We need one radio-controlled model submarine for the technical school's model club, plus a stand for the shelf. The pupils will drive it in the school pool and now and then in a pond, and the teacher will open it up in front of a class to show how it works. It should look like a small research boat, with a cabin you can see into and lights front and back. Just the one boat this year, no series.

The pool is busy, so it has to turn on the spot and go straight up and down without a run-up. It should dive to 1.5 m and run an hour and a half on a charge. If the radio drops out, it must come up by itself. We want to switch it on and off without opening it. The club has 40 MHz transmitters with five channels and the usual three-pin servo plugs, and its chargers take packs of four AA nickel cells, 4.8 V. Opening it for a lesson or for charging should take one ordinary key. The carrying box gives you 300 mm of length and 180 mm of width, and boat and stand together should stay under 1.7 kg. Pupils will lift it by whatever sticks out, so allow for that.

Money matters, but it isn't the cheapest toy either: a middling budget, with ordinary bought parts we can replace in five years. Our own model-engineering workshop will build it, one person at the bench. Hours are available; press tools and moulds for a single boat are not.

**Design reasoning**

**Seven grams**

A submarine that hovers weighs what it displaces. In a 300 by 180 mm box I can fit a hull that displaces about 1.38 litres, so the trimmed boat weighs about 1.38 kg, or 13.5 N. For careless lifting I take one and a half times that, 20 N on anything that sticks out. At 1.5 m the water presses with 0.15 bar.

I first settle how it dives. A tank that sinks the boat outright needs a pump or a large piston with a sliding seal. I prefer a small trim volume and let the propellers do the diving. A polyethylene bellows, 35 mm across, is open to the water through the hull. A crank of 7 mm that swings 45° each way moves its end by 2 × 7 × sin 45° = 9.9 mm, which shifts about 7 cm³. I trim the boat to hover with the bellows full, so with the bellows empty it is about 7 g light. If it hovered at half stroke, it would have only 3.5 g to come up on.

That small reserve decides the rest. A teaspoon and a half of leaked water uses it up, so I pump the hull to 0.2 bar through a bicycle valve. At 1.5 m the inside is still 0.05 bar above the water, and a leak shows as bubbles. A relief valve in the ring's underside opens at 0.2 bar; a brisk pump stroke may reach 0.3 bar.

**Turning and rising without a run-up**

A rudder and dive planes only work with way on, and need two more moving rods through the hull. Two motors, one on each side and 128 mm apart, turn the boat on the spot when run against each other. If both tilt through 90° up and down, they also lift it or push it under. One cross shaft carries both pods.

A motor at 1.4 mN·m and 5,000 rpm gives 0.73 W. On a propeller disc of 22 mm, ideal momentum theory makes that about 0.7 N. Even a quarter of it, from two pods, is 0.35 N against the 0.07 N of trim.

The motors run flooded. Dry motors would need a seal on each fast shaft; these need seals only on the slow tilt shaft. The price is brush wear, so they are cheap bought motors held by one screw each.

A standard servo turns 90° and the pods need 180°, so an acetal wheel of 40 teeth drives a brass pinion of 20. At module 0.8 the centres are 24 mm apart. The step-up halves the torque: 0.32 N·m at stall becomes about 0.14 at the pods after losses, and about 0.05 for continuous work. If each of the four seal lips drags 0.1 N per millimetre, they need 4 × 19 mm × 0.1 N/mm × 3 mm = 0.023 N·m. That drag is an assumption to test. A shim under the servo's frame sets the gear mesh on assembly.

Each pod hangs on a hollow brass sleeve of 6 mm, through which its two wires pass. With 20 N at the motor, 21.8 mm outside the bearing, the 3.2 mm bore leaves a section that sees 436 / 19 = 23 MPa, which is easy for brass, as it yields at 125 MPa or more. Inside, the wires wind 1.75 turns round a spool like a clock spring, so half a turn of tilt never pulls them. Two U-cup seals lie heel to heel in each boss, one against water and one against air, under a screwed gland.

**A hull that comes apart in the middle**

With a long tube and an end hatch, the works would sit on a slide-out tray, but the pods' shaft crosses the tube and would have to come out first. So I split the hull at the shaft. A PVC ring, 90 mm across and 20 mm wide, carries the works: pods and gears, the battery behind, the ballast drive ahead. A shell slides over each side.

The shells need to be seamless and domed, and I have no press. Two empty 190 g gas cartridges, vented and cut open, are exactly that: drawn steel cups 85 mm across with a 0.46 mm wall. Gas left inside can flash at a spark, so the first step at the bench is fixed: they are emptied outdoors, filled with water and sawn by hand before any torch comes near. PVC pipe with glued caps would also hold water, but I couldn't solder fittings to it. At 0.3 bar the plain wall sees 0.03 × 42.5 / 0.46 = 2.8 MPa. Bending at the flutes drawn into it, 1.5 mm deep, adds at most about 6 × 0.03 × 42.5 × 1.5 / 0.46² = 54 MPa.

DC01 steel yields at 140 MPa or more, so pressure is no trouble for that wall; a fitting that levers on it is. So 0.61 mm steel doublers go inside under lugs, skids, fins and mast. Five M3 screws on a 100 mm circle draw the halves together over 2 mm rubber gaskets. Each bears about 85 N for the gaskets and 0.02 × 5,809 / 5 = 23 N for the air. Each bottoms on a locked stop in its sleeve nut when the gaskets are at 1.5 mm, so a strong hand can't bend the lugs.

**Bow, skids and fins**

The dome is PETG, vacuum-formed over a plug. That is a mould, which the brief rules out, so I must ask the club to allow it; this stays open. Eight M2.5 screws and an aluminium flange hold it on a PVC collar. An outside stainless tube brings it the hull's air, so the water doesn't press it in. The cabin's floor and most of its furniture are printed in nylon, and the bow's lead hides under the floor.

Two copper tubes serve as skids and hold stainless trim discs behind plugs that a coin undoes. The fins are fixed circuit boards, which carry the tail lights on their own tracks.

**Drive for the bellows, power and radio**

Filling the bellows works against the hull's air and the folds, about 20 N. On the 7 mm crank that is at most 0.14 N·m; the metal-geared servo gives 0.26 for continuous work and 0.8 at stall. The plunger is guided on both sides of the crank.

The five channels go to tilt, two speed controllers, lights and ballast. Four AA cells of 2,000 mAh at an estimated 1 A last two hours. A magnet held to the starboard side switches the boat on through a reed switch and a latching relay; one held to port switches it off. The ballast signal passes through the lamp board, which is to empty the bellows after 2 s without clean pulses, or at low voltage. All boards are drawn bare: relay, circuits and failsafe program aren't in the model yet.

**Making and putting together**

For one boat, most round pieces are turned from bar or tube, most flat ones laser-cut, and the frames, with their many bosses, printed in nylon. Lugs, stays, their doublers and the keys are silver-soldered first; the lugs' flats and holes are cut afterwards, indexed from a key in each shell, so the ties line up. Soft solder, glue and paint follow. The ring is then fitted out: seals, shaft and pods, tilt frame, battery rack, bellows and its frame, boards. The front half is plugged in and slid on, then the rear half, then the five screws.

For charging, a 2.5 mm hexagon key undoes the five screws and the rear shell comes off; its leads lie in folds and unplug at the stern. The air, which pushes on that shell with 0.02 × 5,809 = 116 N, must be let off first at the valve, and all five screws slackened four turns before any comes out, so that what is left escapes past the gasket. A card tied to the key says so. The pack stays in its rack.

**Check against the brief**

- Length and width: 257 and 155 mm over nose disc, fins and pod screws, in a 300 by 180 mm box. Met.
- Mass with stand: about 1.38 + 0.09 = 1.47 kg, estimated, against 1.7 kg. Met.
- Depth of 1.5 m: to be tested. On paper 0.05 bar is in hand, but the relief valve may close again a little below 0.2 bar. A boat pumped warm and put in water 10 °C colder loses 1.2 × 10 / 293 = 0.04 bar, so it should be pumped at the pool. If it then holds under 0.15 bar, it needs a stiffer relief valve.
- Turning on the spot, straight up and down: to be tested. The pods' lift acts about 20 mm behind the centre of mass, so the boat will pitch as it rises or dives, by an angle still to be worked out.
- Hour and a half: two hours on paper; the current is to be tested.
- Surfacing without radio: to be tested. With the bellows emptied it rises on about 7 g, so a boat that has taken in water may stay down; a leak test must show whether it needs a larger bellows.
- Radio and charger: met, with five channels at 40 MHz, three-pin servo plugs and 4 × 1.2 = 4.8 V. The pack has a keyed JST VH plug, so I make up a charging lead to suit. Reception at depth is to be tested.
- Switching from outside: to be tested, since the steel shell under the reed switches draws off part of the magnet's field; if it fails, the reeds must sit farther out.
- Opening with one key: met, five screws with 2.5 mm sockets.
- Cabin and lights: met as drawn, with a clear dome, two headlights and two tail lights.
- Lifting by anything: missed. The 1.8 mm whip, 96 mm of it free, would see 20 × 96 / 0.57 = 3,370 MPa; phosphor bronze bears about 1,000 at most, so a flexible aerial must replace it. The skids stand only on the rear shell, on struts 23 mm apart, so 20 N at a skid's front end pulls the rear strut with 20 × 73.5 / 23 = 64 N. The valve mast and the lamp bracket are weak places too. Their stresses, the shell's under the struts and the tilt gears' under a pulled propeller must be worked out.
- Parts to be had in five years: likely for servos, motors and cells, doubtful for the bellows, so I buy a spare now.
- Budget: not costed; I must price it and ask the club for its limit.
- No press tools or moulds: missed by the dome, whose forming plug is a mould; the club must allow it.

I accept three chores. The hull must be pumped up again after each opening, the bellows must be primed before each run by three strokes under water with the bow down, and the trim discs are set for the day's water, with the bellows full. Pupils will handle these and the loose slug behind them in the starboard skid, so all are stainless steel, not lead. For the same weight steel must be 11.3 / 7.9 = 1.4 times as thick: the slug is 7.9 mm long, where lead would take 5.5 mm, and the discs are cut from 1.5 mm sheet and weigh 2.2 g each. Scratched paint on the steel shells must be touched up or they rust.

design.py (build123d, millimetres) builds the pieces and their assembly, and ends with product, the parts list, where each made piece names the folder of its shop programs. Its other words: bodies: what moves as one, the first standing still; joins: how the copies of a body hold; joints: a tree, each at 0 in the pose drawn; loops: pins that close a linkage; couples: gears, screws, belts and cables; springs: their two ends; cables: drawn only; order: each copy with the way it comes from, and how far; show: about six seconds of the product at work; along: threaded on before the wire is fixed; yearly: how many are made in a year; spec: the ratings, loads, sizes and flows of such a product; drives: what moves each axis; balances: it walks, flies, swims or balances. Part 1 of 4:

FILE: design.py
"""Radio-controlled model submarine with two tilting motor pods and a ballast bellows, on its stand."""
from math import acos, atan, atan2, cos, degrees, hypot, pi, radians, sin, sqrt, tan

from build123d import *

# x runs aft from the ring's middle; a clock angle counts from the top of the hull toward port (-y).

# Threads: pitch and clearance hole
PITCH, FINE = {2: 0.4, 2.5: 0.45, 3: 0.5, 4: 0.7, 6: 1}, 0.5
CLEAR = {2: 2.4, 2.5: 2.9, 3: 3.2, 4: 4.5}
PILOT = {2.2: 1.7, 2.9: 2.3}  # for tapping screws in nylon
PORT, STARBOARD = -1, 1
SIDES = (PORT, STARBOARD)

# Stand
AXIS_Z = 79
STAND_L, STAND_W, STAND_T, STAND_X, STAND_CORNER, STAND_EDGE = 169, 76, 8, 2.5, 3, 1
POST_X, POST_AF, POST_HEX_L, POST_D = 38.5, 7.938, 7, 6.6
STAND_BORE_D, STAND_BORE_DEPTH, POST_THREAD = 9, 3.5, 8.6  # the posts are screwed to the stand from below
POST_PIN_D, POST_PIN_L, POST_PIN_PLAY = 4, 6, 0.2  # the boat is set down on their pins and lifts off

# Central ring, gaskets and hull rings
RING_D, RING_W = 90, 20
RING_STEP_D, RING_STEP, RING_BORE = 82, 5, 60  # steps of 5, 10 and 5
GASKET_T, GASKET_GAP = 2, 1.5  # free and squeezed
RIM_T, RIM_BORE, RIM_LAP = 2, 78, 5  # bore and lap
RIM_PILOT_L = RING_STEP + GASKET_GAP - 0.5  # clear of the ring's rib, so that the ties alone set the squeeze
LAND_D, LAND_H = 86, 0.5  # a narrow land seals with 85 N on each tie screw
DOWEL_D, DOWEL_L, DOWEL_PCR, DOWEL_CLOCK = 3, 16, 39.2, 252  # keys both hull rings to the central ring, in line with a tie
NOTCH_W, NOTCH_L, PIN_GRIP = 3.175, 4.4, 0.03  # its notch in a hull ring; the hole of a pressed pin is so much smaller
# A key in each shell, under a stay, enters a slot in the hull ring that is cut in line with the notch; the lugs are finished from the same key
KEY_X, KEY_D, KEY_H, KEY_HOLE, KEY_SLOT, KEY_SLOT_L = 17.3, 2.3, 1.6, 1.5, 2.381, 2.7
SEAM_W, SEAM_H = 2.1, 1.7  # the fillet of epoxy between a hull ring's rim and its shell
FRAME_PCR = 34.5  # screws of the inner frames
TILT_SCREWS, FOOT_SCREWS, RACK_SCREWS, BALLAST_SCREWS = (40, 0, -40), (102, -102), (160, 200), (12, -56, 130)
WATER_D, WATER_CLOCK = 6.5, -135  # ballast port for a stock tube
RING_SCREW_CLOCK, RING_SCREW_L, RING_SCREW_HEAD = 36, 5, 5.5  # a countersunk screw, flush under the upper port tie
DIMPLE_X, DIMPLE_CLOCK, DIMPLE_D, DIMPLE_DEPTH = -2, 47, 1.5, 0.5  # a drilled spot below it
RELIEF_CLOCK, RELIEF_M, RELIEF_SEAT, RELIEF_FLAT, RELIEF_CORNER = 180, 6, 30.3, 10, 2.5  # the relief valve stands on a flat in the bore and blows out under the bottom tie
RELIEF_AF, RELIEF_H, RELIEF_L, RELIEF_BORE, RELIEF_WASHER_T = 9, 11, 7, 3.5, 1

# Shells, to the shape of a 190 g gas cartridge
SHELL_D, SHELL_L, KNUCKLE_R, CROWN_R, CROWN_FLAT = 85, 79.5, 14, 105, 22
SHELL_T, SHELL_FIT = 0.46, 0.15  # wall, and the epoxy between it and a ring that is turned to suit
SHELL_R = SHELL_D / 2
SHELL_X = RING_W / 2 + GASKET_GAP + RIM_T
FLUTES, FLUTE_R, FLUTE_DEPTH, FLUTE_X = 6, 9, 1.5, 67  # they run out at the shoulder
SPIGOT_HOLE, SPIGOT_D = 3, 2.9  # soldered fittings are located in drilled holes
DOUBLER_T, DOUBLER_ARC, DOUBLER_HOLE = 0.61, 26, 3.4  # plates soldered inside the thin wall under lugs, fins, skids and mast
DOUBLER_X = SHELL_X + RIM_LAP + 0.2
LUG_DOUBLER, FIN_DOUBLER, SKID_DOUBLER, MAST_DOUBLER = (DOUBLER_X, 34), (55, 74), (DOUBLER_X, 55), (DOUBLER_X, 40)  # from and to
LEAD_HOLE, LEAD_D, LEAD_APART, POT_D, POT_T = 3, 0.8, 0.45, 6, 1.2  # a pair of wires passes in a plug of epoxy

# Tie screws
TIES, TIE_R, LUG_X = (36, 108, 180, 252, 324), 50, 24.5
FOOT_D, FOOT_RIM, FOOT_H = 12, 0.5, 2.8
LUG_D, LUG_H, LUG_FLATS, LUG_FLAT_Z = 6, 10.5, 4.6, 4.4
LUG_HOLE = 3.4
STAY_W, STAY_T = 4, 1.21
SLEEVE_NUT_D, SLEEVE_NUT_L, TIE_L = 5.5, 19, 40
# A tie screw bottoms on a set screw in its sleeve nut, which is set for the gaskets' squeeze and locked: a lug bears 110 N with the hull's air, however hard the key is turned
TIE_STOP_X, TIE_STOP_L = LUG_X + LUG_FLATS / 2 - TIE_L, 3
KEEL_D, KEEL_H, KEEL_HOLE, KEEL_INSIDE, KEEL_DEPTH = 8.5, 4, 7, 6.5, 7
POST_L = AXIS_Z - SHELL_R - KEEL_H - STAND_T

# Skids
SKID_D, SKID_WALL, SKID_Y, SKID_Z, SKID_X = 17.462, 0.8, 35, -46.5, (-51, 65.5)
SKID_BORE = SKID_D - 2 * SKID_WALL
SKID_CLOCK, SKID_REACH = degrees(atan2(SKID_Y, SKID_Z)), hypot(SKID_Y, SKID_Z)
STRUT_X, STRUT_D = (22.5, 45.5), 6.5
STRUT_L = SKID_REACH - SKID_D / 2 - SHELL_R
NOSE_LAP, TAIL_LAP, TAIL_THREAD = 6, 4, 7.1
COIN_SLOT_W, COIN_SLOT_DEPTH = 2.381, 2.5  # upright in the tail's tip, to screw the plug up
BUNG_D, BUNG_FREE, BUNG_L = 15.5, 9.5, 8  # expanding plug: squeezed to this length, it swells against the tube
PLUG_NUT_D, PLUG_NUT_T, STUD_L = 15, 4, 18
SLUG_D, SLUG_L = 15.5, 7.9  # stainless steel, in the starboard skid for an even keel
TRIM_T = 1  # the bow's lead plates
TRIM_DISC_T, FORE_DISCS, AFT_DISCS = 1.5, 4, 2  # stainless discs of 2.2 g lie at both ends of each skid, with foam between; they are added, moved or taken out once the bellows is primed

# Bow
COLLAR_D, COLLAR_X = 88, (-97, -73.5)
COLLAR_BORE, BULKHEAD_T, GLUE_GAP = 68, 1.5, 0.1
FLANGE_D, FLANGE_BORE, FLANGE_T = 85, 72.4, 3.5
BOLTS, BOLT_PCR, BOLT_THREAD = 8, 38.75, 7
BOLT_CLOCKS = [(k + 0.5) * 360 / BOLTS for k in range(BOLTS)]
BOW_GASKET_D, BOW_GASKET_T, BOW_GASKET_GAP = 87, 1.5, 1.25
DOME_T, DOME_L = 0.9, 60
DOME_ROOT, DOME_HOLE = 0.5, 2.7  # a tight corner and close holes leave a sealing land inside the screws
DOME_ROWS = ((35.7, 0), (35.2, 10), (33.9, 22), (30.9, 34), (25, 46), (18.8, 54), (12, DOME_L))  # radius, distance from the flange
DOME_X = COLLAR_X[0] - BOW_GASKET_GAP
DISC_D, DISC_T = 16, 0.5
AIR_D, AIR_WALL, AIR_HOLE, AIR_BEND, AIR_X, AIR_Z = 4, 0.75, 4.1, 6, (-110, -76.5), -51
AIR_TOP, AIR_INSIDE = -41, -35.5  # where the legs end: against the dome's spigot, which takes a knock from below, and in the hull
SHANK_M, SHOULDER_R, NUT_SEAT_R, SHANK_L = 5, 35.4, 31.5, 7.1  # the spigot's shoulder and nut clamp dome and tub between these radii
SHOULDER_D, SHOULDER_T, BARB_D, BARB_L, BARB_NECK, NUT_SEAT_D = 9, 1, 4.4, 2, 2, 11
HOSE_D, HOSE_L = 6.5, 9.5  # stretched over the barb, and shut in between the shoulder and the tube's bend
ROD_CLOCK, ROD_D, ROD_L, ROD_R = 120, 3.6, 20.5, 45.2  # a rod with a braced stub lies on the collar, to port only
ROD_BLOCK = (10.5, 4.5, 3)  # behind it, over a flute: length, width, height above the shell
STUB_D, STUB_TIP, BRACE_D = 2.6, (1.5, -2.6, 8), 1.2  # the tip: aft of the collar, sideways, above the shell

# Cockpit
FLOOR_Z, TUB_WALL, TUB_GAP, PEG_D, PEG_L, PEG_HOLE = -11.5, 1.2, 0.15, 2, 1.2, 2.4
SEAT_AT, CONSOLE_AT, STICK_AT, LEVER_AT = (-124, 0), (-153, 0), (-125, -14), (-122, 14)
KNOBS_AT = ((-141.5, -7.5), (-102, -2))
SEAT_W, SEAT_SIDE, SEAT_SHOULDERS, HEADREST_W, SEAT_PEGS = 15, 1.4, 21, 12, (3, 12)
CONSOLE_W, CONSOLE_PEG, PANEL_X, PANEL_Z, PANEL_W, PANEL_H, PANEL_T = 10, 4.5, 7.5, 13.2, 9, 6, 1
STICK_D, STICK_H, KNOB_D = 1.6, 12, 5
BOTTLE_D, BOTTLE_H, BOTTLE_AT = 3.4, 11, (-20, -2.5)
VENT_AT, VENT_L, VENT_W = (-106.7, -29), 5.5, 1.2  # a slot in the floor

# Trim: the boat displaces about 1380 g, 19.5 ahead of the ring's middle, and is trimmed in the water to hover level with the bellows full; plates and discs take off 28 g without tipping it, or add as much
# The bow's lead lies on a stud under the floor: with the dome off it slides out of the tub's open back, and plates of 4.7 g are added or taken off
WEIGHT_W, WEIGHT_H, BOW_LEAD_L, NOSE_LEAD_L, NOSE_LEAD_TIP, TRIM_PLATES = 34, 12.5, 16, 18, (22, 7.5), 4
WEIGHT_Z, WEIGHT_STOP, WEIGHT_STUD_L, WEIGHT_CRADLE = -17.5, 44, 48, 20  # the stud's height; its boss and the cradle lie so far ahead of the dome's base
INSERT_D, INSERT_L, INSERT_BOSS = 4, 4, (12, 8)

# Headlights
LAMP_W, LAMP_H, LAMP_L, LAMP_X, LAMP_Y, LAMP_Z = 20, 11, 11, -94, 25, -47.5
LAMP_WALL, LENS_T, LENS_RIBS, LAMP_SCREW_Z, LAMP_SCREW_BACK = 1, 1.5, 11, -2, 3
LAMP_LIP, LAMP_PEG_D, LAMP_PEG_H, LAMP_PEG_BACK = 0.6, 1.6, 0.7, 8.5  # lips over and under the lens, and a peg on each side
LAMP_BACK, LED_SEAT, LED_BORE, LED_PITCH = 5.5, 3, 4.1, 2.54
BOOT_W, BOOT_H, BOOT_L = 5.6, 3.6, 4  # epoxy over the LED's legs and the wires' ends
BRACKET_T, BRACKET_BEND, BRACKET_L, BRACKET_TAB = 1.52, 1.5, 8, (11, 15)
BRACKET_Z, BRACKET_SCREWS = -43.6, [(-90, side * 4) for side in SIDES]  # on a flat under the collar
EAR_TOP, EAR_BOTTOM, EAR_REACH = -46.8, -52.5, 6.5
LAMP_LEAD_AT = (-68, 140)  # x and clock angle

# Reed switches
BLISTER_X, BLISTER_L, BLISTER_W, BLISTER_H = -58, 21, 5.5, 3.4
REED_D, REED_L, REED_PITCH, REED_HOLE = 2, 10, 15, 1.2

# Mast and antenna
MAST_D, MAST_FOOT_D, MAST_FOOT_H, MAST_BORE = 7.7, 10.5, 3.2, 6.2  # the valve's long rim nut
# A Presta valve: a pump's hose with a gauge screws on its tip, holds it open and so reads the hull's air; a finger on the tip lets air off
VALVE_X, VALVE_HOLE, VALVE_D, VALVE_H, VALVE_WASHER_D, VALVE_WASHER_T = 26.5, 6.5, 6, 29, 12, 0.6  # stem thread Vg6
VG6_PITCH, VG5_D, VG5_PITCH, VG5_L, VALVE_TIP_D, VALVE_TIP_L = 0.8, 5.2, 1.058, 4, 3.4, 5  # cap thread Vg5
CAP_D, CAP_H, CAP_EYE_D, CAP_EYE_Z = 7.3, 11.5, 3, 8
ANTENNA_X, BOSS_L, BOSS_W, BOSS_H, BOSS_BLEND = 68, 22, 12, 10, 1.5
SOCKET_D, SOCKET_TOP, SOCKET_SEAT, WHIP_D, WHIP_SEAT = 4.5, 27, 6, 1.8, 12
WHIP_L, ANTENNA_HOLE, TIP_D, TIP_L = 108, 1.5, 4, 8  # a soft cap covers the tip

# Fins
FIN_X, FIN_POST_L, FIN_POST_D, FIN_THREAD, BOARD_T, WASHER_D, WASHER_T = 65, 12, 8, 8, 1.6, 9, 0.8
FIN_KEY_D, FIN_KEY_AF, FIN_KEY_H, FIN_KEY_PLAY = 6.6, 5, 1.4, 0.1  # a spigot with two flats keys the fin to its post
FIN_FILLET = 2  # epoxy blends the post into the fin
FIN_CORNERS = ((-18, 0, 12), (-4, 38.5, 6), (33, 38.5, 5), (33, -37.5, 5), (-5, -37.5, 3))  # from the screw: aft, up, radius
FIN_LED, FIN_LED_LIFT, LED_LEG = (24, 38.5), 1, 0.5
LED_COLLAR = ((-5.5, 2.6, 1.3, 1), (0, 2.8, 2.4, 0.1), (2.2, 2.2, 2.2, 0))  # epoxy round its foot: height over the edge, half length, half width, outboard of the LED
LINK_X, LINK_D, LINK_LEG = 16.5, 0.8, 5.5  # a wire that is bent over the top edge
FIN_LEAD_X, FIN_PAD_Z, PAD_POT_T = 51.5, 1.2, 2  # epoxy covers the pads and grips the wires
PLATE_L, PLATE_H, PLATE_T, PLATE_AT = 37, 7, 1, (12, 18.5)

# Pods
POD_Y, POD_D, POD_L = 64, 23, 16
MOTOR_D, MOTOR_CAN, MOTOR_CAP, MOTOR_X, MOTOR_SHAFT, MOTOR_SHAFT_L = 21, 20, 5, 8.5, 2, 9
POD_BORE = MOTOR_D + 0.1
BOSS_D, BOSS_ROOT_D, BOSS_Y = 12, 14.9, (42.2, 48.6)
NIPPLE_D, NIPPLE_H, NIPPLE_HOLE = 4.4, 1.9, 3.2  # the motor's screw is a set screw in a nipple, as the thin collar takes no thread
# Two U-cups lie heel to heel on a spacer: the outer holds water out, the inner holds air in. Both go in from outside after the boss is glued, under a screwed gland
SEAL_D, SEAL_H, SEAL_PLAY, SPACER_T, BOSS_FLOOR = 10, 2.5, 0.1, 0.61, 0.6
BOSS_SEAT_L, BOSS_TRAP, BOSS_UNDERCUT, BOSS_PILOT_D = 2.4, 0.8, 0.9, 11.8  # a rebate under the boss traps the glue
GLAND_D, GLAND_RIM, GLAND_TOP_D, GLAND_Y = 17, 0.8, 13.6, (45.1, 49.2)  # its cone blends the pod into the ring
GLAND_M, GLAND_THREAD, GLAND_PIN, GLAND_PIN_R = 12.5, 2.7, 1.2, 4.6  # a fine thread, and two holes for a pin spanner
JOURNAL, JOURNAL_PLAY, BEARING_D, SLEEVE_Y = 6, 0.04, 6.1, (22, 49.4)
TANG_D, TANG_L = 5, 7.3  # the sleeve's end in the cross shaft; its flat passes the seal without touching
SLEEVE_BORE, SLEEVE_NECK, SLEEVE_NECK_L = 3.2, 2.4, 11  # narrow under the set screw
MOTOR_LEAD, MOTOR_LEAD_Z, SLEEVE_POT_Y = 1, 0.55, (35, 47)  # two wires in a plug of epoxy
FLAT_DEPTH, FLAT_L, GRUB, GRUB_L, GRUB_Y, LEAD_SLOT = 0.4, 4, 2, 3, 26.2, 2.3
ADAPTOR_D, ADAPTOR_X, ADAPTOR_L, ADAPTOR_PIN, ADAPTOR_PIN_L = 6, 11.5, 10.5, 3, 5
HUB_D, HUB_L, BLADES, BLADE_Z, BLADE_PITCH = 5.6, 10.5, 3, 3.5, 20
BLADE_ROWS = ((2, 4.5, 2.5), (4, 6.4, 2), (6, 7.6, 1.6), (8, 7.4, 1.3), (9.8, 5.4, 1.1), (11, 2, 0.9))  # radius, chord, thickness

# Tilt drive
SHAFT_D, SHAFT_L, WINDOW_Y, WINDOW_D, BUSH_WALL, BUSH_L = 9.525, 58, 18, 4, 0.6, 2.5
SHAFT_SLIT = 1.587  # from each window to the end: a pod's wires are laid in from the side, with their plug on
COIL_R, COIL_TURNS, COIL_Y = 8.4, 1.75, 22.4  # they wind round the shaft like a clock spring, which breathes from 7.4 to 9.8 as the pods tilt
DRUM_D, CHEEK_D, CHEEK_T, SPOOL_Y, SPOOL_WINDOW = 13, 21, 0.8, (15.1, 24.5), (7.5, 4.4)  # each coil lies between the cheeks of a spool, which part it from the gears
COIL_ROOM_R, COIL_ROOM_Y = 12, (14.2, 27.3)  # the tilt frame stands back so far from the spools
CLIP_AT, CLIP_D = (18.5, 21.8), 5.6  # y and z of the eyes on the tilt frame that hold the coils' ends
MODULE, PINION_TEETH, WHEEL_TEETH, BACKLASH, MESH_ANGLE = 0.8, 20, 40, 0.08, 18
PINION_Y, PINION_HUB_D, PINION_HUB_L, PINION_FACE, PINION_BORE = 3, 13.7, 6, 6, 9.555
CENTRES = MODULE * (PINION_TEETH + WHEEL_TEETH) / 2
TILT_AT = (CENTRES * cos(radians(MESH_ANGLE)), -6, CENTRES * sin(radians(MESH_ANGLE)))
WHEEL_T, WHEEL_RECESS, HORN_SCREW_WAY = 5.2, 1.2, 7.5  # the wheel is centred on the servo's horn
TILT_WEB_T, TILT_POST_X, BEAM_X, BEAM_Y, BEAM_Z, FOOT_W = 7.5, 12, (6, 13.5), 30, (-10.7, -8), 7.2  # the frame's post and its beam under the shaft
# Eyelets centre the servo on its screws and two dowels place the frame. A shim under the frame, chosen from 0.3 to 0.76, sets the mesh in place: the wheel shall rock by 0.1 to 0.2
FRAME_DOWELS, FRAME_DOWEL_L, FRAME_DOWEL_HOLE = (28, -28), 8, 3.1
SHIM_T, SHIM_R, SHIM_ARC = 0.46, (30.6, 37.4), 108

# Standard servo: z = 0 under the ears, the output on the z axis
SERVO_L, SERVO_W, SERVO_EARS, SERVO_EAR_T, SERVO_UP, SERVO_DOWN, SERVO_MID = 40.4, 20, 54.5, 2.5, 10, 26.7, -10.1
SERVO_COLLAR, SERVO_LEAD_Z, SPLINE_D, SPLINE_TOP, SPLINE_HOLE = 1.6, -22.7, 5.9, 15.4, 4.8
SPLINE_TEETH, SPLINE_ROOT, SPLINE_GROOVE, SPLINE_PLAY = 25, 5.31, 0.31, 0.04
HORN_D, HORN_T, HORN_HUB_D, HORN_Z, HORN_TOP, HORN_PCR, HORN_HOLE, HORN_BOLTS = 21, 2.2, 9, 12.2, 16.6, 7, 2.1, (90, 270)  # its round horn
EAR_HOLE_D, EYELET_D, EYELET_BORE, EYELET_L, EYELET_FLANGE, EYELET_T = 4.4, 4.3, 3, 2.4, 6, 0.4
SERVO_END = SERVO_L / 2 + SERVO_MID
SERVO_HOLES = [(SERVO_MID + a * 49.5 / 2, b * 5) for a in SIDES for b in SIDES]

# Ballast
# The bellows is primed before each run by three strokes under water with the bow down, which brings its neck to the top; with the bow up it drains
# It is held by its two cuffs, clipped on a cap and on the plunger: the hull's air bears on these two, and nothing touches the folds
BELLOWS_D, BELLOWS_ROOT, BELLOWS_FOLDS, BELLOWS_WALL, CUFF_BORE, CUFF_L = 35, 27, 6, 0.4, 26, 5
BELLOWS_X, BELLOWS_L, BELLOWS_R = -12.5, 33, 17  # 38 long when full
BELLOWS_YZ = (-BELLOWS_R * sin(radians(WATER_CLOCK)), BELLOWS_R * cos(radians(WATER_CLOCK)))
FOLD = (BELLOWS_L - 2 * CUFF_L) / BELLOWS_FOLDS
CUFF_SEAT, CUFF_GROOVE_D, CUFF_GROOVE_W, CUFF_CLIP_W, CUFF_CLIP_T = CUFF_BORE + 0.08, 25.2, 2, 4, 0.6  # a clip seals the cuff on the two lands beside a groove
# Each cuff snaps over a barb, which then lies in the first fold and takes the pull; a rim behind the cuff takes the push
CUFF_BARB_D, CUFF_BARB_L, CUFF_BARB_LAND, CUFF_LEAD_IN, CUFF_PLAY = 26.9, 1.7, 0.3, 0.5, 0.3
CUFF_RIM_D, CUFF_RIM_T = 28, 1
CUFF_Z = CUFF_BARB_L + CUFF_PLAY  # from the wet face of cap or plunger to the cuff
ELBOW_D, ELBOW_WALL, ELBOW_BEND, ELBOW_REACH = 6.35, 0.8, 10, CUFF_Z + CUFF_L - BELLOWS_X
GUIDE_BORE, GUIDE_D, GUIDE_X, GUIDE_END_T = 38.2, 41, (-52, BELLOWS_X - CUFF_L), 2
CRANK_R, CRANK_D, CRANK_T, CRANK_SWING, CRANK_PIN, CRANK_PIN_L = 7, 20, 3, 45, 3, 8
CRANK_RISE = CRANK_R * (1 - cos(radians(CRANK_SWING)))
# The yoke lies on the bellows' axis, and the plunger is guided on both sides of the crank: by its yoke in the tube's end wall and by its tail in a post
YOKE_T, YOKE_W, YOKE_SLOT, YOKE_GAP, WEB_T = 3.5, 12, 3.175, 0.5, 7.2
TAIL_W, TAIL_END, TAIL_PLAY, TAIL_POST_X, TAIL_POST_WALL = 6, -85, 0.25, (-80, -76.3), 3.5
SLANT = 30  # servo and wall lean so far to starboard, to clear the hull; u is the slanted y and v the slanted z
BELLOWS_U, BELLOWS_V = -BELLOWS_R * sin(radians(WATER_CLOCK + SLANT)), BELLOWS_R * cos(radians(WATER_CLOCK + SLANT))
BALLAST_AT = (-65, BELLOWS_U - YOKE_T / 2 - YOKE_GAP - CRANK_T - HORN_TOP, BELLOWS_V - CRANK_R + CRANK_RISE / 2)  # x, u, v

# Frames, battery and boards
FRAME_T, FRAME_R, TRAY_T, STANDOFF_H, STANDOFF_D = 2.5, 38.3, 2, 3.5, 5.2
FRONT_TRAY_Z, REAR_TRAY_Z, SHELF_Y, WALL_V = 8.5, 17.8, (17, 36), (-31, 24)
PACK_W, PACK_T, PACK_L, PACK_X, PACK_Z = 57.6, 14.6, 51, 12, -18.5  # four AA cells side by side
RACK_WALL, RACK_PLAY, KEEPER_Z, KEEPER_T = 1.5, 0.3, -30, 1.5
RECEIVER, RECEIVER_AT, TAPE_T = (38, 13, 24), (-25, -11), 1  # on the slanted wall at this x and v, its plugs on top
PLUG_WELL, PLUG_BODY, PLUG_PITCH, PLUG_PIN, PLUGS = (6, 8.2, 15.6), (14, 7.9, 2.5), 2.54, 0.64, 6  # servo plugs of the JR pattern
BULLET_D, BULLET_L, BULLET_AT = 3.5, 18, (50, -16, -6.2)  # the aerial's connector, behind the tilt servo
FRONT_WAY, REAR_WAY = ((-11.5, -5), (14.2, 25.4)), ((5, 14), (-24.5, -13.5))  # x and y of the notches for the leads
BOARD_HOLE = 2.4
# each board: length, width, mounting holes, sockets
POWER = (60, 21, ((-27, -7), (14.5, 7)), {"battery": (25, -6), "receiver": (-20, -6), "reeds": (-27, 4), "fins": (26.5, 5), "stop": (-21.3, 1.2)})
LAMPS = (34, 21, ((-13.5, 5.5), (13.5, -5.5)), {"signal": (11.5, 2.5), "lamps": (-11.5, -4.5), "ballast": (-3, -7.7), "stop": (11.5, 7.4)})
SPEED = (34, 22, ((-13.5, 7.5), (13.5, -7.5)), {"signal": (10, 6.5), "motor": (-4, 6.5)})
POWER_AT, LAMPS_AT, SPEED_AT = (44.5, 26.5), (-31, 20.5), ((26, -11.5), (49.5, -11.5))


# ---------------------------------------------------------------- places
HULL, SLANTED = Pos(0, 0, AXIS_Z), Rot(-SLANT, 0, 0)


def outward(clock):
    return Vector(0, -sin(radians(clock)), cos(radians(clock)))


def at(x, y, z):
    """A point, given from the middle of the ring."""
    return Vector(x, y, AXIS_Z + z)


def slanted(x, u, v):
    """The x, y and z of a slanted place or direction."""
    return tuple((SLANTED * Pos(x, u, v)).position)


def placed(origin, z_dir, x_dir):
    return Plane(origin, x_dir=x_dir, z_dir=z_dir).location


def aft(x, y=0, z=0):
    """The piece's z points aft and its x up."""
    return placed(at(x, y, z), (1, 0, 0), (0, 0, 1))


def ahead(x, y=0, z=0):
    """The piece's z points ahead and its x up."""
    return placed(at(x, y, z), (-1, 0, 0), (0, 0, 1))


def radial(x, clock, r=SHELL_R):
    """The piece's z points out of the hull and its x aft."""
    return placed(at(x, 0, 0) + outward(clock) * r, outward(clock), (1, 0, 0))


def abeam(side, x, y, z=0):
    """The piece's z points out to that side and its x aft."""
    return placed(at(x, side * y, z), (0, side, 0), (1, 0, 0))


def round_axis(z, angle, r):
    """On a piece that is turned about z: a place whose z points out of it."""
    return Rot(0, 0, angle) * Pos(r, 0, z) * Rot(0, 90, 0)


def on_circle(r, angles):
    return [(r * cos(radians(a)), r * sin(radians(a))) for a in angles]


def clocked(r, clocks):
    """y and z of places round the hull's axis."""
    return [(r * outward(c).Y, r * outward(c).Z) for c in clocks]


# ---------------------------------------------------------------- sketches that many pieces use
def section(*corners):
    """Half section about z. A corner is (r, z), or (r, z, "C", chamfer), (r, z, "R", fillet) or (r, z, "A", radius of the arc that ends there)."""
    with BuildSketch(Plane.XZ) as sketch:
        with BuildLine():
            for a, b in zip(corners, corners[1:] + corners[:1]):
                if b[2:3] == ("A",):
                    RadiusArc(a[:2], b[:2], b[3])
                else:
                    Line(a[:2], b[:2])
        make_face()
        for r, z, kind, size in (c for c in corners if c[2:3] in (("C",), ("R",))):
            (chamfer if kind == "C" else fillet)(sketch.vertices().sort_by_distance((r, z, 0))[0], size)
    return sketch.sketch


def bush_section(outer, inner, length, edge=0.3):
    return section((inner / 2, 0), (outer / 2, 0, "C", edge), (outer / 2, length, "C", edge), (inner / 2, length))


def drill_depth(size, thread):
    """How deep the tap drill goes for so much thread."""
    return thread + 1.75 * PITCH[size]


def blind_hole(d, depth, core=None, core_depth=None):
    """A drilled hole from z = 0 down; with a core, a thread of diameter d and the drilled hole beyond it."""
    steps = [(d / 2, -depth), (core / 2, -depth), (core / 2, -core_depth)] if core else [(d / 2, -depth)]
    r, z = steps[-1]
    with BuildPart() as hole:
        revolve(section((0, 0.5), (d / 2, 0.5), *steps, (0, z - r / tan(radians(59)))), Axis.Z)
    return hole.part


def tapped_hole(size, thread):
    return blind_hole(size, thread, size - PITCH[size], drill_depth(size, thread))


def groove(root, z, width):
    """What a grooving tool takes off a turned piece, from z up."""
    with BuildPart() as ring:
        revolve(section((root / 2, z), (root, z), (root, z + width), (root / 2, z + width)), Axis.Z)
    return ring.part


def gear_outline(teeth):
    """Involute teeth of 20 degrees, the first on +x."""
    pitch, pressure = MODULE * teeth / 2, radians(20)
    base, tip, root = pitch * cos(pressure), pitch + MODULE, pitch - 1.25 * MODULE
    half = (pi * MODULE - 2 * BACKLASH) / (4 * pitch) + tan(pressure) - pressure
    start = max(base, root)
    flank = [(r, half - tan(acos(base / r)) + acos(base / r)) for r in (start, (start + pitch) / 2, pitch, (pitch + tip) / 2, tip)]
    spot = lambda r, a: (r * cos(a), r * sin(a))
    with BuildSketch() as sketch:
        with BuildLine():
            for k in range(teeth):
                mid, step = 2 * pi * k / teeth, 2 * pi / teeth
                for way in SIDES:
                    Spline([spot(r, mid + way * a) for r, a in flank])
                    if root < base:
                        Line(spot(root, mid + way * half), spot(base, mid + way * half))
                ThreePointArc(spot(tip, mid - flank[-1][1]), spot(tip, mid), spot(tip, mid + flank[-1][1]))
                ThreePointArc(spot(root, mid + flank[0][1]), spot(root, mid + step / 2), spot(root, mid + step - flank[0][1]))
        make_face()
    return sketch.sketch


# ---------------------------------------------------------------- hull
REAR_SCREWS = TILT_SCREWS + FOOT_SCREWS + RACK_SCREWS
RING_THREAD, RING_SINK = RING_SCREW_L + 1, RING_SCREW_HEAD + 0.3


def ring_section():
    r, step, rib = RING_D / 2, RING_STEP_D / 2, RING_W / 2 - RING_STEP
    half = [(r, RING_W / 2, "C", 0.3), (step, RING_W / 2, "C", 0.4), (step, rib), (RING_BORE / 2, rib, "C", 0.5)]
    return section(*half, *[(c[0], -c[1], *c[2:]) for c in reversed(half)])


def make_central_ring():
    with BuildPart() as ring:
        revolve(ring_section(), Axis.Z)
        with Locations(*[round_axis(0, side * 90, BOSS_Y[0]) for side in SIDES]):
            Cylinder(BOSS_ROOT_D / 2 + GLUE_GAP / 2, 5, align=(Align.CENTER, Align.CENTER, Align.MIN), mode=Mode.SUBTRACT)
            CounterSinkHole(BEARING_D / 2, BEARING_D / 2 + 0.4, BOSS_Y[0], 90)
        with Locations(round_axis(0, WATER_CLOCK, RING_D / 2)):
            Cylinder(WATER_D / 2, RING_D - RING_BORE + 4, mode=Mode.SUBTRACT)
        with Locations(*on_circle(FRAME_PCR, REAR_SCREWS + BALLAST_SCREWS)):
            Hole(3 / 2)
        with Locations(*on_circle(DOWEL_PCR, [DOWEL_CLOCK]), *on_circle(FRAME_PCR, FRAME_DOWELS)):
            Hole((DOWEL_D - PIN_GRIP) / 2)
        with BuildSketch():
            with Locations(Rot(0, 0, RELIEF_CLOCK) * Pos(RELIEF_SEAT, 0)):
                RectangleRounded(RELIEF_FLAT, RELIEF_FLAT + 2 * RELIEF_CORNER, RELIEF_CORNER, align=(Align.MAX, Align.CENTER))
        extrude(amount=RING_W / 2, both=True, mode=Mode.SUBTRACT)
        with Locations(round_axis(0, RELIEF_CLOCK, RING_D / 2)):
            Cylinder(RELIEF_M / 2, RING_D - RING_BORE + 4, mode=Mode.SUBTRACT)
        with Locations(round_axis(DIMPLE_X, DIMPLE_CLOCK, RING_D / 2)):
            add(blind_hole(DIMPLE_D, DIMPLE_DEPTH), mode=Mode.SUBTRACT)
        with Locations(round_axis(0, RING_SCREW_CLOCK, RING_D / 2)):
            add(tapped_hole(3, RING_THREAD), mode=Mode.SUBTRACT)
            CounterSinkHole(3 / 2, RING_SINK / 2, RING_THREAD, 90)
    return ring.part


def hull_ring_section():
    pilot, lap = RING_STEP_D / 2 - 0.1, SHELL_R - SHELL_T - SHELL_FIT
    return section((RIM_BORE / 2, -RIM_PILOT_L, "C", 0.3), (pilot, -RIM_PILOT_L, "C", 0.5), (pilot, 0), (LAND_D / 2, 0), (LAND_D / 2 + LAND_H, LAND_H),
                   (RING_D / 2, LAND_H), (RING_D / 2, RIM_T - GLUE_GAP, "C", 0.8), (lap, RIM_T - GLUE_GAP),
                   (lap, RIM_T + RIM_LAP, "C", 0.5), (RIM_BORE / 2, RIM_T + RIM_LAP, "C", 0.5))


def make_hull_ring():
    with BuildPart() as ring:
        revolve(hull_ring_section(), Axis.Z)
        with BuildSketch(Plane.YZ):
            with Locations((0, -RIM_PILOT_L)):
                SlotOverall(2 * NOTCH_L, NOTCH_W, rotation=90)
            with Locations((0, RIM_T + RIM_LAP)):
                SlotOverall(2 * KEY_SLOT_L, KEY_SLOT, rotation=90)
        extrude(amount=RING_D / 2, mode=Mode.SUBTRACT)
    return ring.part


def ring_key_section():
    """z = 0 lies on the shell's inner face."""
    shank = (KEY_HOLE - GLUE_GAP) / 2
    return section((0, -KEY_H), (KEY_D / 2, -KEY_H), (KEY_D / 2, 0), (shank, 0), (shank, SHELL_T - 0.01), (0, SHELL_T - 0.01))


def make_ring_key():
    with BuildPart() as key:
        revolve(ring_key_section(), Axis.Z)
    return key.part


def make_main_gasket():
    with BuildPart() as gasket:
        with BuildSketch():
            Circle(RING_D / 2)
            Circle(RING_STEP_D / 2, mode=Mode.SUBTRACT)
        extrude(amount=GASKET_T / 2, both=True)
    return gasket.part


CROWN_Z = SHELL_L - sqrt(CROWN_R**2 - (CROWN_FLAT / 2) ** 2)
KNUCKLE_Z = CROWN_Z + sqrt((CROWN_R - KNUCKLE_R) ** 2 - (SHELL_R - KNUCKLE_R) ** 2)


def shell_corners(inset):
    """The cup's line from its rim to its pole, so far inside the outer face."""
    crown, share = CROWN_R - inset, (CROWN_R - inset) / (CROWN_R - KNUCKLE_R)
    return [(SHELL_R - inset, 0), (SHELL_R - inset, KNUCKLE_Z),
            ((SHELL_R - KNUCKLE_R) * share, CROWN_Z + (KNUCKLE_Z - CROWN_Z) * share, "A", inset - KNUCKLE_R),
            (sqrt(crown**2 - (SHELL_L - inset - CROWN_Z) ** 2), SHELL_L - inset, "A", -crown), (0, SHELL_L - inset)]


def cup_body(inset):
    r = FLUTE_R + inset
    with BuildPart() as flute:
        revolve(section((0, -r), (r, 0, "A", -r), (r, SHELL_L), (0, SHELL_L)), Axis.Z)
    with BuildPart() as cup:
        revolve(section((0, 0), *shell_corners(inset)), Axis.Z)
        with Locations((0, 0, FLUTE_X - SHELL_X)), PolarLocations(SHELL_R + FLUTE_R - FLUTE_DEPTH, FLUTES):
            add(flute.part, mode=Mode.SUBTRACT)
    return cup.part


# holes in a shell: distance from the ring, angle about the piece's z, diameter
LUG_HOLES = [(LUG_X, clock, SPIGOT_HOLE) for clock in TIES] + [(POST_X, 180, KEEL_HOLE)]
FRONT_HOLES = (LUG_HOLES + [(KEY_X, -DOWEL_CLOCK, KEY_HOLE), (-AIR_X[1], 180, AIR_HOLE)] + [(-LAMP_LEAD_AT[0], side * LAMP_LEAD_AT[1], LEAD_HOLE) for side in SIDES]
               + [(-BLISTER_X + end * REED_PITCH / 2, side * 90, REED_HOLE) for side in SIDES for end in SIDES])
REAR_HOLES = (LUG_HOLES + [(KEY_X, DOWEL_CLOCK, KEY_HOLE), (VALVE_X, 0, VALVE_HOLE), (ANTENNA_X, 0, ANTENNA_HOLE)] + [(x, side * SKID_CLOCK, SPIGOT_HOLE) for side in SIDES for x in STRUT_X]
              + [(x, side * 90, d) for side in SIDES for x, d in ((FIN_X, SPIGOT_HOLE), (FIN_LEAD_X, LEAD_HOLE))])


def shell(holes):
    with BuildPart() as cup:
        add(cup_body(0))
        add(cup_body(SHELL_T), mode=Mode.SUBTRACT)
        for x, angle, d in holes:
            with Locations(round_axis(x - SHELL_X, angle, SHELL_R)):
                Cylinder(d / 2, 6, mode=Mode.SUBTRACT)
    return cup.part


def make_front_shell():
    return shell(FRONT_HOLES)


def make_rear_shell():
    return shell(REAR_HOLES)


DOUBLER_R = SHELL_R - SHELL_T - 0.03


def doubler(span, holes, d=DOUBLER_HOLE):
    """About the hull's axis, z away from the ring from its near edge; its holes line up with the shell's."""
    with BuildPart() as plate:
        revolve(section((DOUBLER_R - DOUBLER_T, 0), (DOUBLER_R, 0), (DOUBLER_R, span[1] - span[0]), (DOUBLER_R - DOUBLER_T, span[1] - span[0])), Axis.Z, DOUBLER_ARC)
        with Locations(*[round_axis(x - span[0], DOUBLER_ARC / 2, DOUBLER_R) for x in holes]):
            Cylinder(d / 2, 4, mode=Mode.SUBTRACT)
    return plate.part


def make_lug_doubler():
    return doubler(LUG_DOUBLER, [LUG_X])


def make_fin_doubler():
    return doubler(FIN_DOUBLER, [FIN_X])


def make_skid_doubler():
    return doubler(SKID_DOUBLER, STRUT_X)


def make_mast_doubler():
    return doubler(MAST_DOUBLER, [VALVE_X], VALVE_HOLE)


def foot_corners(post, spigot=SPIGOT_D, inside=1):
    """Spigot and flared foot of a fitting that is soldered to a shell."""
    return [(0, -inside), (spigot / 2, -inside, "C", 0.3), (spigot / 2, 0), (FOOT_D / 2, 0), (FOOT_D / 2, FOOT_RIM), (post / 2, FOOT_H)]


def lug_section():
    return section(*foot_corners(LUG_D), (LUG_D / 2, LUG_H, "C", 0.5), (0, LUG_H))


def make_lug():
    with BuildPart() as lug:
        revolve(lug_section(), Axis.Z)
        with Locations(*[(side * (LUG_FLATS + LUG_D) / 2, 0, LUG_FLAT_Z) for side in SIDES]):
            Box(LUG_D, FOOT_D, LUG_H, align=(Align.CENTER, Align.CENTER, Align.MIN), mode=Mode.SUBTRACT)
        with Locations((0, 0, TIE_R - SHELL_R)):
            Cylinder(LUG_HOLE / 2, FOOT_D, rotation=(0, 90, 0), mode=Mode.SUBTRACT)
    return lug.part


def make_lug_stay():
    """From the lug's foot, which lies round the origin, to the shell's rim."""
    with BuildPart() as stay:
        with BuildSketch():
            Rectangle(LUG_X - SHELL_X, STAY_W, align=(Align.MIN, Align.CENTER))
            Circle(FOOT_D / 2 + 0.03, mode=Mode.SUBTRACT)
        extrude(amount=STAY_T)
    return stay.part


def sleeve_nut_section():
    return bush_section(SLEEVE_NUT_D, 0, SLEEVE_NUT_L)


def make_sleeve_nut():
    with BuildPart() as nut:
        revolve(sleeve_nut_section(), Axis.Z)
        Hole(3 / 2)
    return nut.part


def keel_boss_section():
    return section(*foot_corners(KEEL_D, KEEL_HOLE - GLUE_GAP, KEEL_INSIDE), (KEEL_D / 2, KEEL_H, "C", 0.3), (0, KEEL_H))


def make_keel_boss():
    with BuildPart() as boss:
        revolve(keel_boss_section(), Axis.Z)
        with Locations((0, 0, KEEL_H)):
            add(blind_hole(POST_PIN_D, KEEL_DEPTH), mode=Mode.SUBTRACT)
            CounterSinkHole(POST_PIN_D / 2, POST_PIN_D / 2 + 0.4, 1, 90)
    return boss.part


# ---------------------------------------------------------------- skids and stand
def strut_section():
    return section(*foot_corners(STRUT_D), (STRUT_D / 2, STRUT_L), (SPIGOT_D / 2, STRUT_L), (SPIGOT_D / 2, STRUT_L + SKID_WALL - 0.1, "C", 0.2), (0, STRUT_L + SKID_WALL - 0.1))


def make_skid_strut():
    with BuildPart() as strut:
        revolve(strut_section(), Axis.Z)
    return strut.part


def make_skid_tube():
    with BuildPart() as tube:
        with BuildSketch():
            Circle(SKID_D / 2)
            Circle(SKID_BORE / 2, mode=Mode.SUBTRACT)
        extrude(amount=SKID_X[1] - SKID_X[0])
        with Locations(*[round_axis(x - SKID_X[0], 0, SKID_D / 2) for x in STRUT_X]):
            Cylinder(SPIGOT_HOLE / 2, 4, mode=Mode.SUBTRACT)
    return tube.part


SKID_TIP = SKID_D / 2 + 0.5


def skid_end_section(lap):
    r, seat = SKID_D / 2, (SKID_BORE - 2 * GLUE_GAP) / 2
    return section((0, -lap), (seat, -lap, "C", 0.5), (seat, 0), (r, 0), (r, 0.5), (0, SKID_TIP, "A", -r))


def make_skid_nose():
    with BuildPart() as nose:
        revolve(skid_end_section(NOSE_LAP), Axis.Z)
    return nose.part


def make_skid_tail():
    with BuildPart() as tail:
        revolve(skid_end_section(TAIL_LAP), Axis.Z)
        with Locations(Pos(0, 0, -TAIL_LAP) * Rot(180, 0, 0)):
            add(tapped_hole(4, TAIL_THREAD), mode=Mode.SUBTRACT)
        with Locations((0, 0, SKID_TIP)):
            Box(SKID_D, COIN_SLOT_W, 2 * COIN_SLOT_DEPTH, mode=Mode.SUBTRACT)
    return tail.part


def plug_nut_section():
    return bush_section(PLUG_NUT_D, 0, PLUG_NUT_T, 0.5)


def make_plug_nut():
    with BuildPart() as nut:
        revolve(plug_nut_section(), Axis.Z)
        Hole(4 / 2)
    return nut.part


def make_stand():
    with BuildPart() as stand:
        with BuildSketch():
            RectangleRounded(STAND_L, STAND_W, STAND_CORNER)
        extrude(amount=STAND_T)
        fillet(stand.edges().group_by(Axis.Z)[-1], STAND_EDGE)
        with Locations(*[Pos(end * POST_X - STAND_X, 0, 0) * Rot(180, 0, 0) for end in SIDES]):
            CounterBoreHole(CLEAR[4] / 2, STAND_BORE_D / 2, STAND_BORE_DEPTH)
    return stand.part


def stand_post_section():
    pin, top = (POST_PIN_D - POST_PIN_PLAY) / 2, POST_L + POST_PIN_L
    return section((0, 0), (POST_AF * 0.6, 0), (POST_AF * 0.6, POST_HEX_L), (POST_D / 2, POST_HEX_L + 1), (POST_D / 2, POST_L, "C", 0.3),
                   (pin, POST_L), (pin, top, "C", 0.8), (0, top))


def make_stand_post():
    with BuildPart() as post:
        with BuildSketch():
            RegularPolygon(POST_AF / 2, 6, major_radius=False)
        extrude(amount=POST_L + POST_PIN_L)
        revolve(stand_post_section(), Axis.Z, mode=Mode.INTERSECT)
        with Locations(Rot(180, 0, 0)):
            add(tapped_hole(4, POST_THREAD), mode=Mode.SUBTRACT)
    return post.part


# ---------------------------------------------------------------- bow
COLLAR_L = COLLAR_X[1] - COLLAR_X[0]
BRACKET_THREAD, SEAT_X = 5.1, (LAMP_X - 0.5, LAMP_X + BRACKET_TAB[0] + 0.5)
BRACKET_HOLES = [Pos(BRACKET_Z, y, COLLAR_X[1] - x) * Rot(0, -90, 0) for x, y in BRACKET_SCREWS]


def bow_collar_section():
    """z runs ahead from the rear edge; the bore follows the shell's knuckle."""
    start, r = SHELL_X + KNUCKLE_Z + COLLAR_X[1], KNUCKLE_R + SHELL_FIT
    end = start + sqrt(r**2 - (COLLAR_BORE / 2 - SHELL_R + KNUCKLE_R) ** 2)
    return section((SHELL_R + SHELL_FIT, 0), (COLLAR_D / 2, 0, "C", 0.3), (COLLAR_D / 2, COLLAR_L, "C", 0.3), (0, COLLAR_L), (0, COLLAR_L - BULKHEAD_T),
                   (COLLAR_BORE / 2, COLLAR_L - BULKHEAD_T), (COLLAR_BORE / 2, end), (SHELL_R + SHELL_FIT, start, "A", r))

def make_bow_collar():
    with BuildPart() as collar:
        revolve(bow_collar_section(), Axis.Z)
        with Locations(*[(x, y, COLLAR_L) for x, y in on_circle(BOLT_PCR, BOLT_CLOCKS)]):
            add(tapped_hole(2.5, BOLT_THREAD), mode=Mode.SUBTRACT)
        with Locations((BRACKET_Z, 0, COLLAR_X[1] - SEAT_X[1])):
            Box(2, COLLAR_D / 2, SEAT_X[1] - SEAT_X[0], align=(Align.MAX, Align.CENTER, Align.MIN), mode=Mode.SUBTRACT)
        with Locations(*BRACKET_HOLES):
            add(tapped_hole(2, BRACKET_THREAD), mode=Mode.SUBTRACT)
        with Locations(round_axis(COLLAR_X[1] - AIR_X[1], 180, COLLAR_D / 2)):
            Cylinder(AIR_HOLE / 2, 10, mode=Mode.SUBTRACT)
    return collar.part


def make_bow_gasket():
    with BuildPart() as gasket:
        with BuildSketch():
            Circle(BOW_GASKET_D / 2)
            Circle(COLLAR_BORE / 2, mode=Mode.SUBTRACT)
            with Locations(*on_circle(BOLT_PCR, BOLT_CLOCKS)):
                Circle(DOME_HOLE / 2, mode=Mode.SUBTRACT)
        extrude(amount=BOW_GASKET_T / 2, both=True)
    return gasket.part


def bow_flange_section():
    return section((FLANGE_BORE / 2, 0, "C", 0.3), (FLANGE_D / 2, 0), (FLANGE_D / 2, FLANGE_T, "C", 0.6), (FLANGE_BORE / 2, FLANGE_T))


def make_bow_flange():
    with BuildPart() as flange:
        revolve(bow_flange_section(), Axis.Z)
        with Locations(*on_circle(BOLT_PCR, BOLT_CLOCKS)):
            Hole(CLEAR[2.5] / 2)
    return flange.part


def dome_section(inset, base=0, brim=None):
    """Half section of all that lies so far inside the dome's outer face, from base to the nose; with a brim, on a flange of that radius."""
    outer = Edge.make_spline([Vector(*row) for row in DOME_ROWS])
    line = [outer @ (k / 12) + (outer % (k / 12)).rotate(Axis.Z, 90) * inset for k in range(13)]
    with BuildSketch(Plane.XZ) as sketch:
        with BuildLine():
            Spline(line)
            Polyline(line[-1], (0, line[-1].Y), (0, -DOME_T), (line[0].X, -DOME_T), line[0])
        make_face()
        Rectangle(2 * RING_D, 2 * (DOME_L - inset), mode=Mode.INTERSECT)
        with Locations((0, base)):
            Rectangle(2 * RING_D, DOME_L, align=(Align.CENTER, Align.MAX), mode=Mode.SUBTRACT)
        if brim:
            fillet(sketch.vertices().group_by(Axis.Y)[-1].sort_by(Axis.X)[-1], 3 - inset)
            with Locations((0, base)):
                Rectangle(brim, DOME_T - inset - base, align=Align.MIN)
            fillet(sketch.vertices().sort_by_distance((line[0].X, DOME_T - inset, 0))[0], DOME_ROOT + inset)
    return sketch.sketch


SPIGOT_ON = round_axis(DOME_X - AIR_X[0], 180, SHOULDER_R)  # in the dome's frame


def make_dome():
    with BuildPart() as dome:
        revolve(dome_section(0, 0, FLANGE_D / 2), Axis.Z)
        revolve(dome_section(DOME_T, -DOME_T / 2, RING_D / 2), Axis.Z, mode=Mode.SUBTRACT)
        with Locations(*on_circle(BOLT_PCR, BOLT_CLOCKS)):
            Hole(DOME_HOLE / 2)
        with Locations(SPIGOT_ON):
            Cylinder((SHANK_M + GLUE_GAP) / 2, 6, mode=Mode.SUBTRACT)
    return dome.part


def make_nose_disc():
    with BuildPart() as disc:
        with BuildSketch():
            Circle(DISC_D / 2)
        extrude(amount=DISC_T)
    return disc.part


def pipe(corners, bend, d, wall):
    """A tube bent in the xz plane."""
    with BuildPart() as tube:
        with BuildLine(Plane.XZ) as path:
            FilletPolyline(*corners, radius=bend)
        with BuildSketch(Plane(path.line @ 0, z_dir=path.line % 0)):
            Circle(d / 2)
            Circle(d / 2 - wall, mode=Mode.SUBTRACT)
        sweep()
    return tube.part


def make_air_tube():
    span = AIR_X[1] - AIR_X[0]
    return pipe([(0, AIR_TOP - AIR_Z), (0, 0), (span, 0), (span, AIR_INSIDE - AIR_Z)], AIR_BEND, AIR_D, AIR_WALL)


SPIGOT_STEM = -AIR_TOP - SHOULDER_R


def dome_spigot_section():
    """z = 0 is the shoulder's face, and z points into the dome."""
    bore, stem = AIR_D / 2 - AIR_WALL, AIR_D / 2
    return section((bore, -SPIGOT_STEM), (stem - 0.2, -SPIGOT_STEM), (BARB_D / 2, BARB_L - SPIGOT_STEM), (BARB_D / 2, -SHOULDER_T),
                   (SHOULDER_D / 2, -SHOULDER_T, "C", 0.3), (SHOULDER_D / 2, 0), (SHANK_M / 2, 0), (SHANK_M / 2, SHANK_L, "C", 0.4), (bore, SHANK_L))


def make_dome_spigot():
    with BuildPart() as spigot:
        revolve(dome_spigot_section(), Axis.Z)
        add(groove(AIR_D, -SHOULDER_T - BARB_NECK, BARB_NECK), mode=Mode.SUBTRACT)
    return spigot.part


# ---------------------------------------------------------------- cockpit
PEGS_AT = [(SEAT_AT[0] + x, SEAT_AT[1]) for x in SEAT_PEGS] + [(CONSOLE_AT[0] + CONSOLE_PEG, CONSOLE_AT[1]), STICK_AT, LEVER_AT, *KNOBS_AT]


WEIGHT_TOP = FLOOR_Z - TUB_WALL


def make_cockpit_tub():
    """In the dome's own frame: z ahead, x up. Air from the spigot leaves by the open back."""
    with BuildPart() as room:
        revolve(dome_section(DOME_T + TUB_GAP + TUB_WALL), Axis.Z)
        split(bisect_by=Plane.YZ.offset(WEIGHT_TOP), keep=Keep.BOTTOM)
        with Locations((WEIGHT_TOP - WEIGHT_H - 0.2, 0, WEIGHT_CRADLE)):  # cradle under the lead
            Box(WEIGHT_H, 2 * WEIGHT_W, TUB_WALL, align=(Align.MAX, Align.CENTER, Align.MIN), mode=Mode.SUBTRACT)
        with Locations((WEIGHT_Z, 0, WEIGHT_STOP)):  # boss for the lead's stud
            Box(2 * WEIGHT_H, *INSERT_BOSS, align=(Align.CENTER, Align.CENTER, Align.MIN), mode=Mode.SUBTRACT)
        with Locations(SPIGOT_ON * Pos(0, 0, NUT_SEAT_R - SHOULDER_R)):  # seat for the spigot's nut
            Cylinder(NUT_SEAT_D / 2, SHANK_L, align=(Align.CENTER, Align.CENTER, Align.MIN), mode=Mode.SUBTRACT)
    with BuildPart() as tub:
        revolve(dome_section(DOME_T + TUB_GAP, 0.5), Axis.Z)
        split(bisect_by=Plane.YZ.offset(FLOOR_Z), keep=Keep.BOTTOM)
        add(room.part, mode=Mode.SUBTRACT)
        with Locations(*[Pos(FLOOR_Z, y, DOME_X - x) * Rot(0, 90, 0) for x, y in PEGS_AT]):
            Cylinder(PEG_HOLE / 2, 2 * TUB_WALL + 0.2, mode=Mode.SUBTRACT)
        with BuildSketch(Plane.YZ.offset(FLOOR_Z)):
            with Locations((VENT_AT[1], DOME_X - VENT_AT[0])):
                SlotOverall(VENT_L, VENT_W, rotation=90)
        extrude(amount=-TUB_WALL, mode=Mode.SUBTRACT)
        with Locations(SPIGOT_ON):
            Cylinder(SHANK_M / 2 + 0.2, 2 * SHANK_L, mode=Mode.SUBTRACT)
        with Locations((WEIGHT_Z, 0, WEIGHT_STOP)):
            Cylinder(INSERT_D / 2, INSERT_L + 1, align=(Align.CENTER, Align.CENTER, Align.MIN), mode=Mode.SUBTRACT)
    return tub.part


def peg():
    return Solid.make_cylinder(PEG_D / 2, PEG_L, Plane.XY.offset(-PEG_L))


def make_seat():
    with BuildPart() as seat:
        with BuildSketch(Plane.XZ) as back:
            Polygon((0, 0), (15, 0), (19.5, 27), (17.5, 27), (13.5, 6), (0, 7), align=None)
            fillet(back.vertices().sort_by_distance((13.5, 6, 0))[0], 2)
        extrude(amount=SEAT_W / 2, both=True)
        with BuildSketch(Plane.XZ.offset(SEAT_W / 2 - SEAT_SIDE), Plane.XZ.offset(-SEAT_W / 2)) as bolster:
            Polygon((0, 0), (15, 0), (19, 24), (14.5, 22), (12, 11), (0, 8.5), align=None)
            fillet(bolster.vertices().sort_by_distance((12, 11, 0))[0], 6)
        extrude(amount=SEAT_SIDE)
        for side in SIDES:  # shoulder wings
            with BuildSketch(Plane((17.9, side * (SEAT_W / 2 - 1), 23.5), x_dir=(-0.7, side, 0), z_dir=(1, side * 0.7, 0))):
                RectangleRounded((SEAT_SHOULDERS - SEAT_W) * 0.9, 7, 1.5, align=(Align.MIN, Align.CENTER))
            extrude(amount=SEAT_SIDE / 2, both=True)
        with BuildSketch(Plane.YZ.offset(17.6)):
            with Locations((0, 30)):
                RectangleRounded(HEADREST_W, 8, 1.2)
        extrude(amount=2.2)
        with Locations(*[(x, 0) for x in SEAT_PEGS]):
            add(peg())
    return seat.part


def make_console():
    with BuildPart() as console:
        with BuildSketch(Plane.XZ):
            Polygon((0, 0), (9, 0), (8.5, 7), (6.5, 9), (PANEL_X, 10), (PANEL_X, 16.5), (5, 16.5), (3.5, 8), (0, 6), align=None)
        extrude(amount=CONSOLE_W / 2, both=True)
        with Locations((CONSOLE_PEG, 0)):
            add(peg())
    return console.part


def make_instrument_panel():
    with BuildPart() as panel:
        with BuildSketch():
            RectangleRounded(PANEL_H, PANEL_W, 0.8)
        extrude(amount=PANEL_T)
    return panel.part


def make_control_stick():
    with BuildPart() as stick:
        revolve(section((0, 0), (2, 0), (2, 0.8), (STICK_D / 2, 1.4), (STICK_D / 2, STICK_H, "R", 0.6), (0, STICK_H)), Axis.Z)
        add(peg())
    return stick.part


def make_side_lever():
    with BuildPart() as lever:
        with BuildSketch(Plane.XZ):
            Polygon((-2, 0), (2, 0), (1.5, 2), (-1.5, 5.5), (-4.5, 7.5), (-5.2, 6.3), (-2.5, 4.3), (-1, 2.2), align=None)
        extrude(amount=1.3, both=True)
        add(peg())
    return lever.part


def make_cockpit_knob():
    with BuildPart() as knob:
        revolve(section((0, 0), (2, 0), (2, 1), (0, 1)), Axis.Z)
        with Locations((0, 0, KNOB_D / 2 + 0.3)):
            Sphere(KNOB_D / 2)
        add(peg())
    return knob.part


def make_extinguisher():
    """Its pad lies on x = 0."""
    r = BOTTLE_D / 2
    with BuildPart() as bottle:
        with Locations((-r - 0.3, 0)):
            add(revolve(section((0, 0), (r, 0, "R", 0.5), (r, BOTTLE_H - 3.5), (0.7, BOTTLE_H - 2), (0.7, BOTTLE_H), (0, BOTTLE_H)), Axis.Z, mode=Mode.PRIVATE))
        with Locations((0, 0, 1)):
            Box(r, 2.4, 6, align=(Align.MAX, Align.CENTER, Align.MIN))
        with Locations((-r - 0.3, 0.6, BOTTLE_H - 0.4)):
            Box(1.6, 3.2, 1)
    return bottle.part


# ---------------------------------------------------------------- headlights
LENS_W, LENS_H = LAMP_W - 2 * LAMP_WALL - 0.3, LAMP_H - 2 * LAMP_WALL - 0.3
LENS_GROOVES = [(k - (LENS_RIBS - 1) / 2) * 1.5 for k in range(LENS_RIBS)]


def make_lamp_housing():
    """z ahead from the back face, x up."""
    with BuildPart() as housing:
        with BuildSketch():
            RectangleRounded(LAMP_H, LAMP_W, 0.8)
        extrude(amount=LAMP_L)
        with BuildSketch(Plane.XY.offset(LAMP_L)):
            Rectangle(LAMP_H - 2 * LAMP_WALL, LAMP_W - 2 * LAMP_WALL)
        extrude(amount=-LENS_T, mode=Mode.SUBTRACT)
        with Locations(*[(side * (LAMP_H - LAMP_WALL) / 2, 0, LAMP_L) for side in SIDES]):
            Box(LAMP_WALL, LAMP_W - 2 * LAMP_WALL, 2 * LAMP_LIP)
        with Locations(*[(0, side * LAMP_W / 2, LAMP_PEG_BACK) for side in SIDES]):
            Cylinder(LAMP_PEG_D / 2, 2 * LAMP_PEG_H, rotation=(90, 0, 0))
        with BuildSketch(Plane.XY.offset(LAMP_BACK)):  # reflector
            Rectangle(4.5, 6)
        with BuildSketch(Plane.XY.offset(LAMP_L - LENS_T)):
            Rectangle(LAMP_H - 4 * LAMP_WALL, LAMP_W - 4 * LAMP_WALL)
        loft(mode=Mode.SUBTRACT)
        with Locations(Rot(180, 0, 0)):
            CounterBoreHole(3.2 / 2, LED_BORE / 2, LED_SEAT)
        with Locations(*[Pos(LAMP_SCREW_Z, side * LAMP_W / 2, LAMP_SCREW_BACK) * Rot(-side * 90, 0, 0) for side in SIDES]):
            Hole(PILOT[2.2] / 2, 6.6)
    return housing.part


def make_lamp_lens():
    with BuildPart() as lens:
        with BuildSketch():
            Rectangle(LENS_H, LENS_W)
        extrude(amount=LENS_T)
        with Locations(*[(0, y, LENS_T) for y in LENS_GROOVES]):
            Box(LENS_H - 1, 0.2, 0.6, mode=Mode.SUBTRACT)
    return lens.part


EAR_Y = LAMP_Y + LAMP_W / 2
EAR_HOLE = (-LAMP_SCREW_BACK, LAMP_Z + LAMP_SCREW_Z - BRACKET_Z)
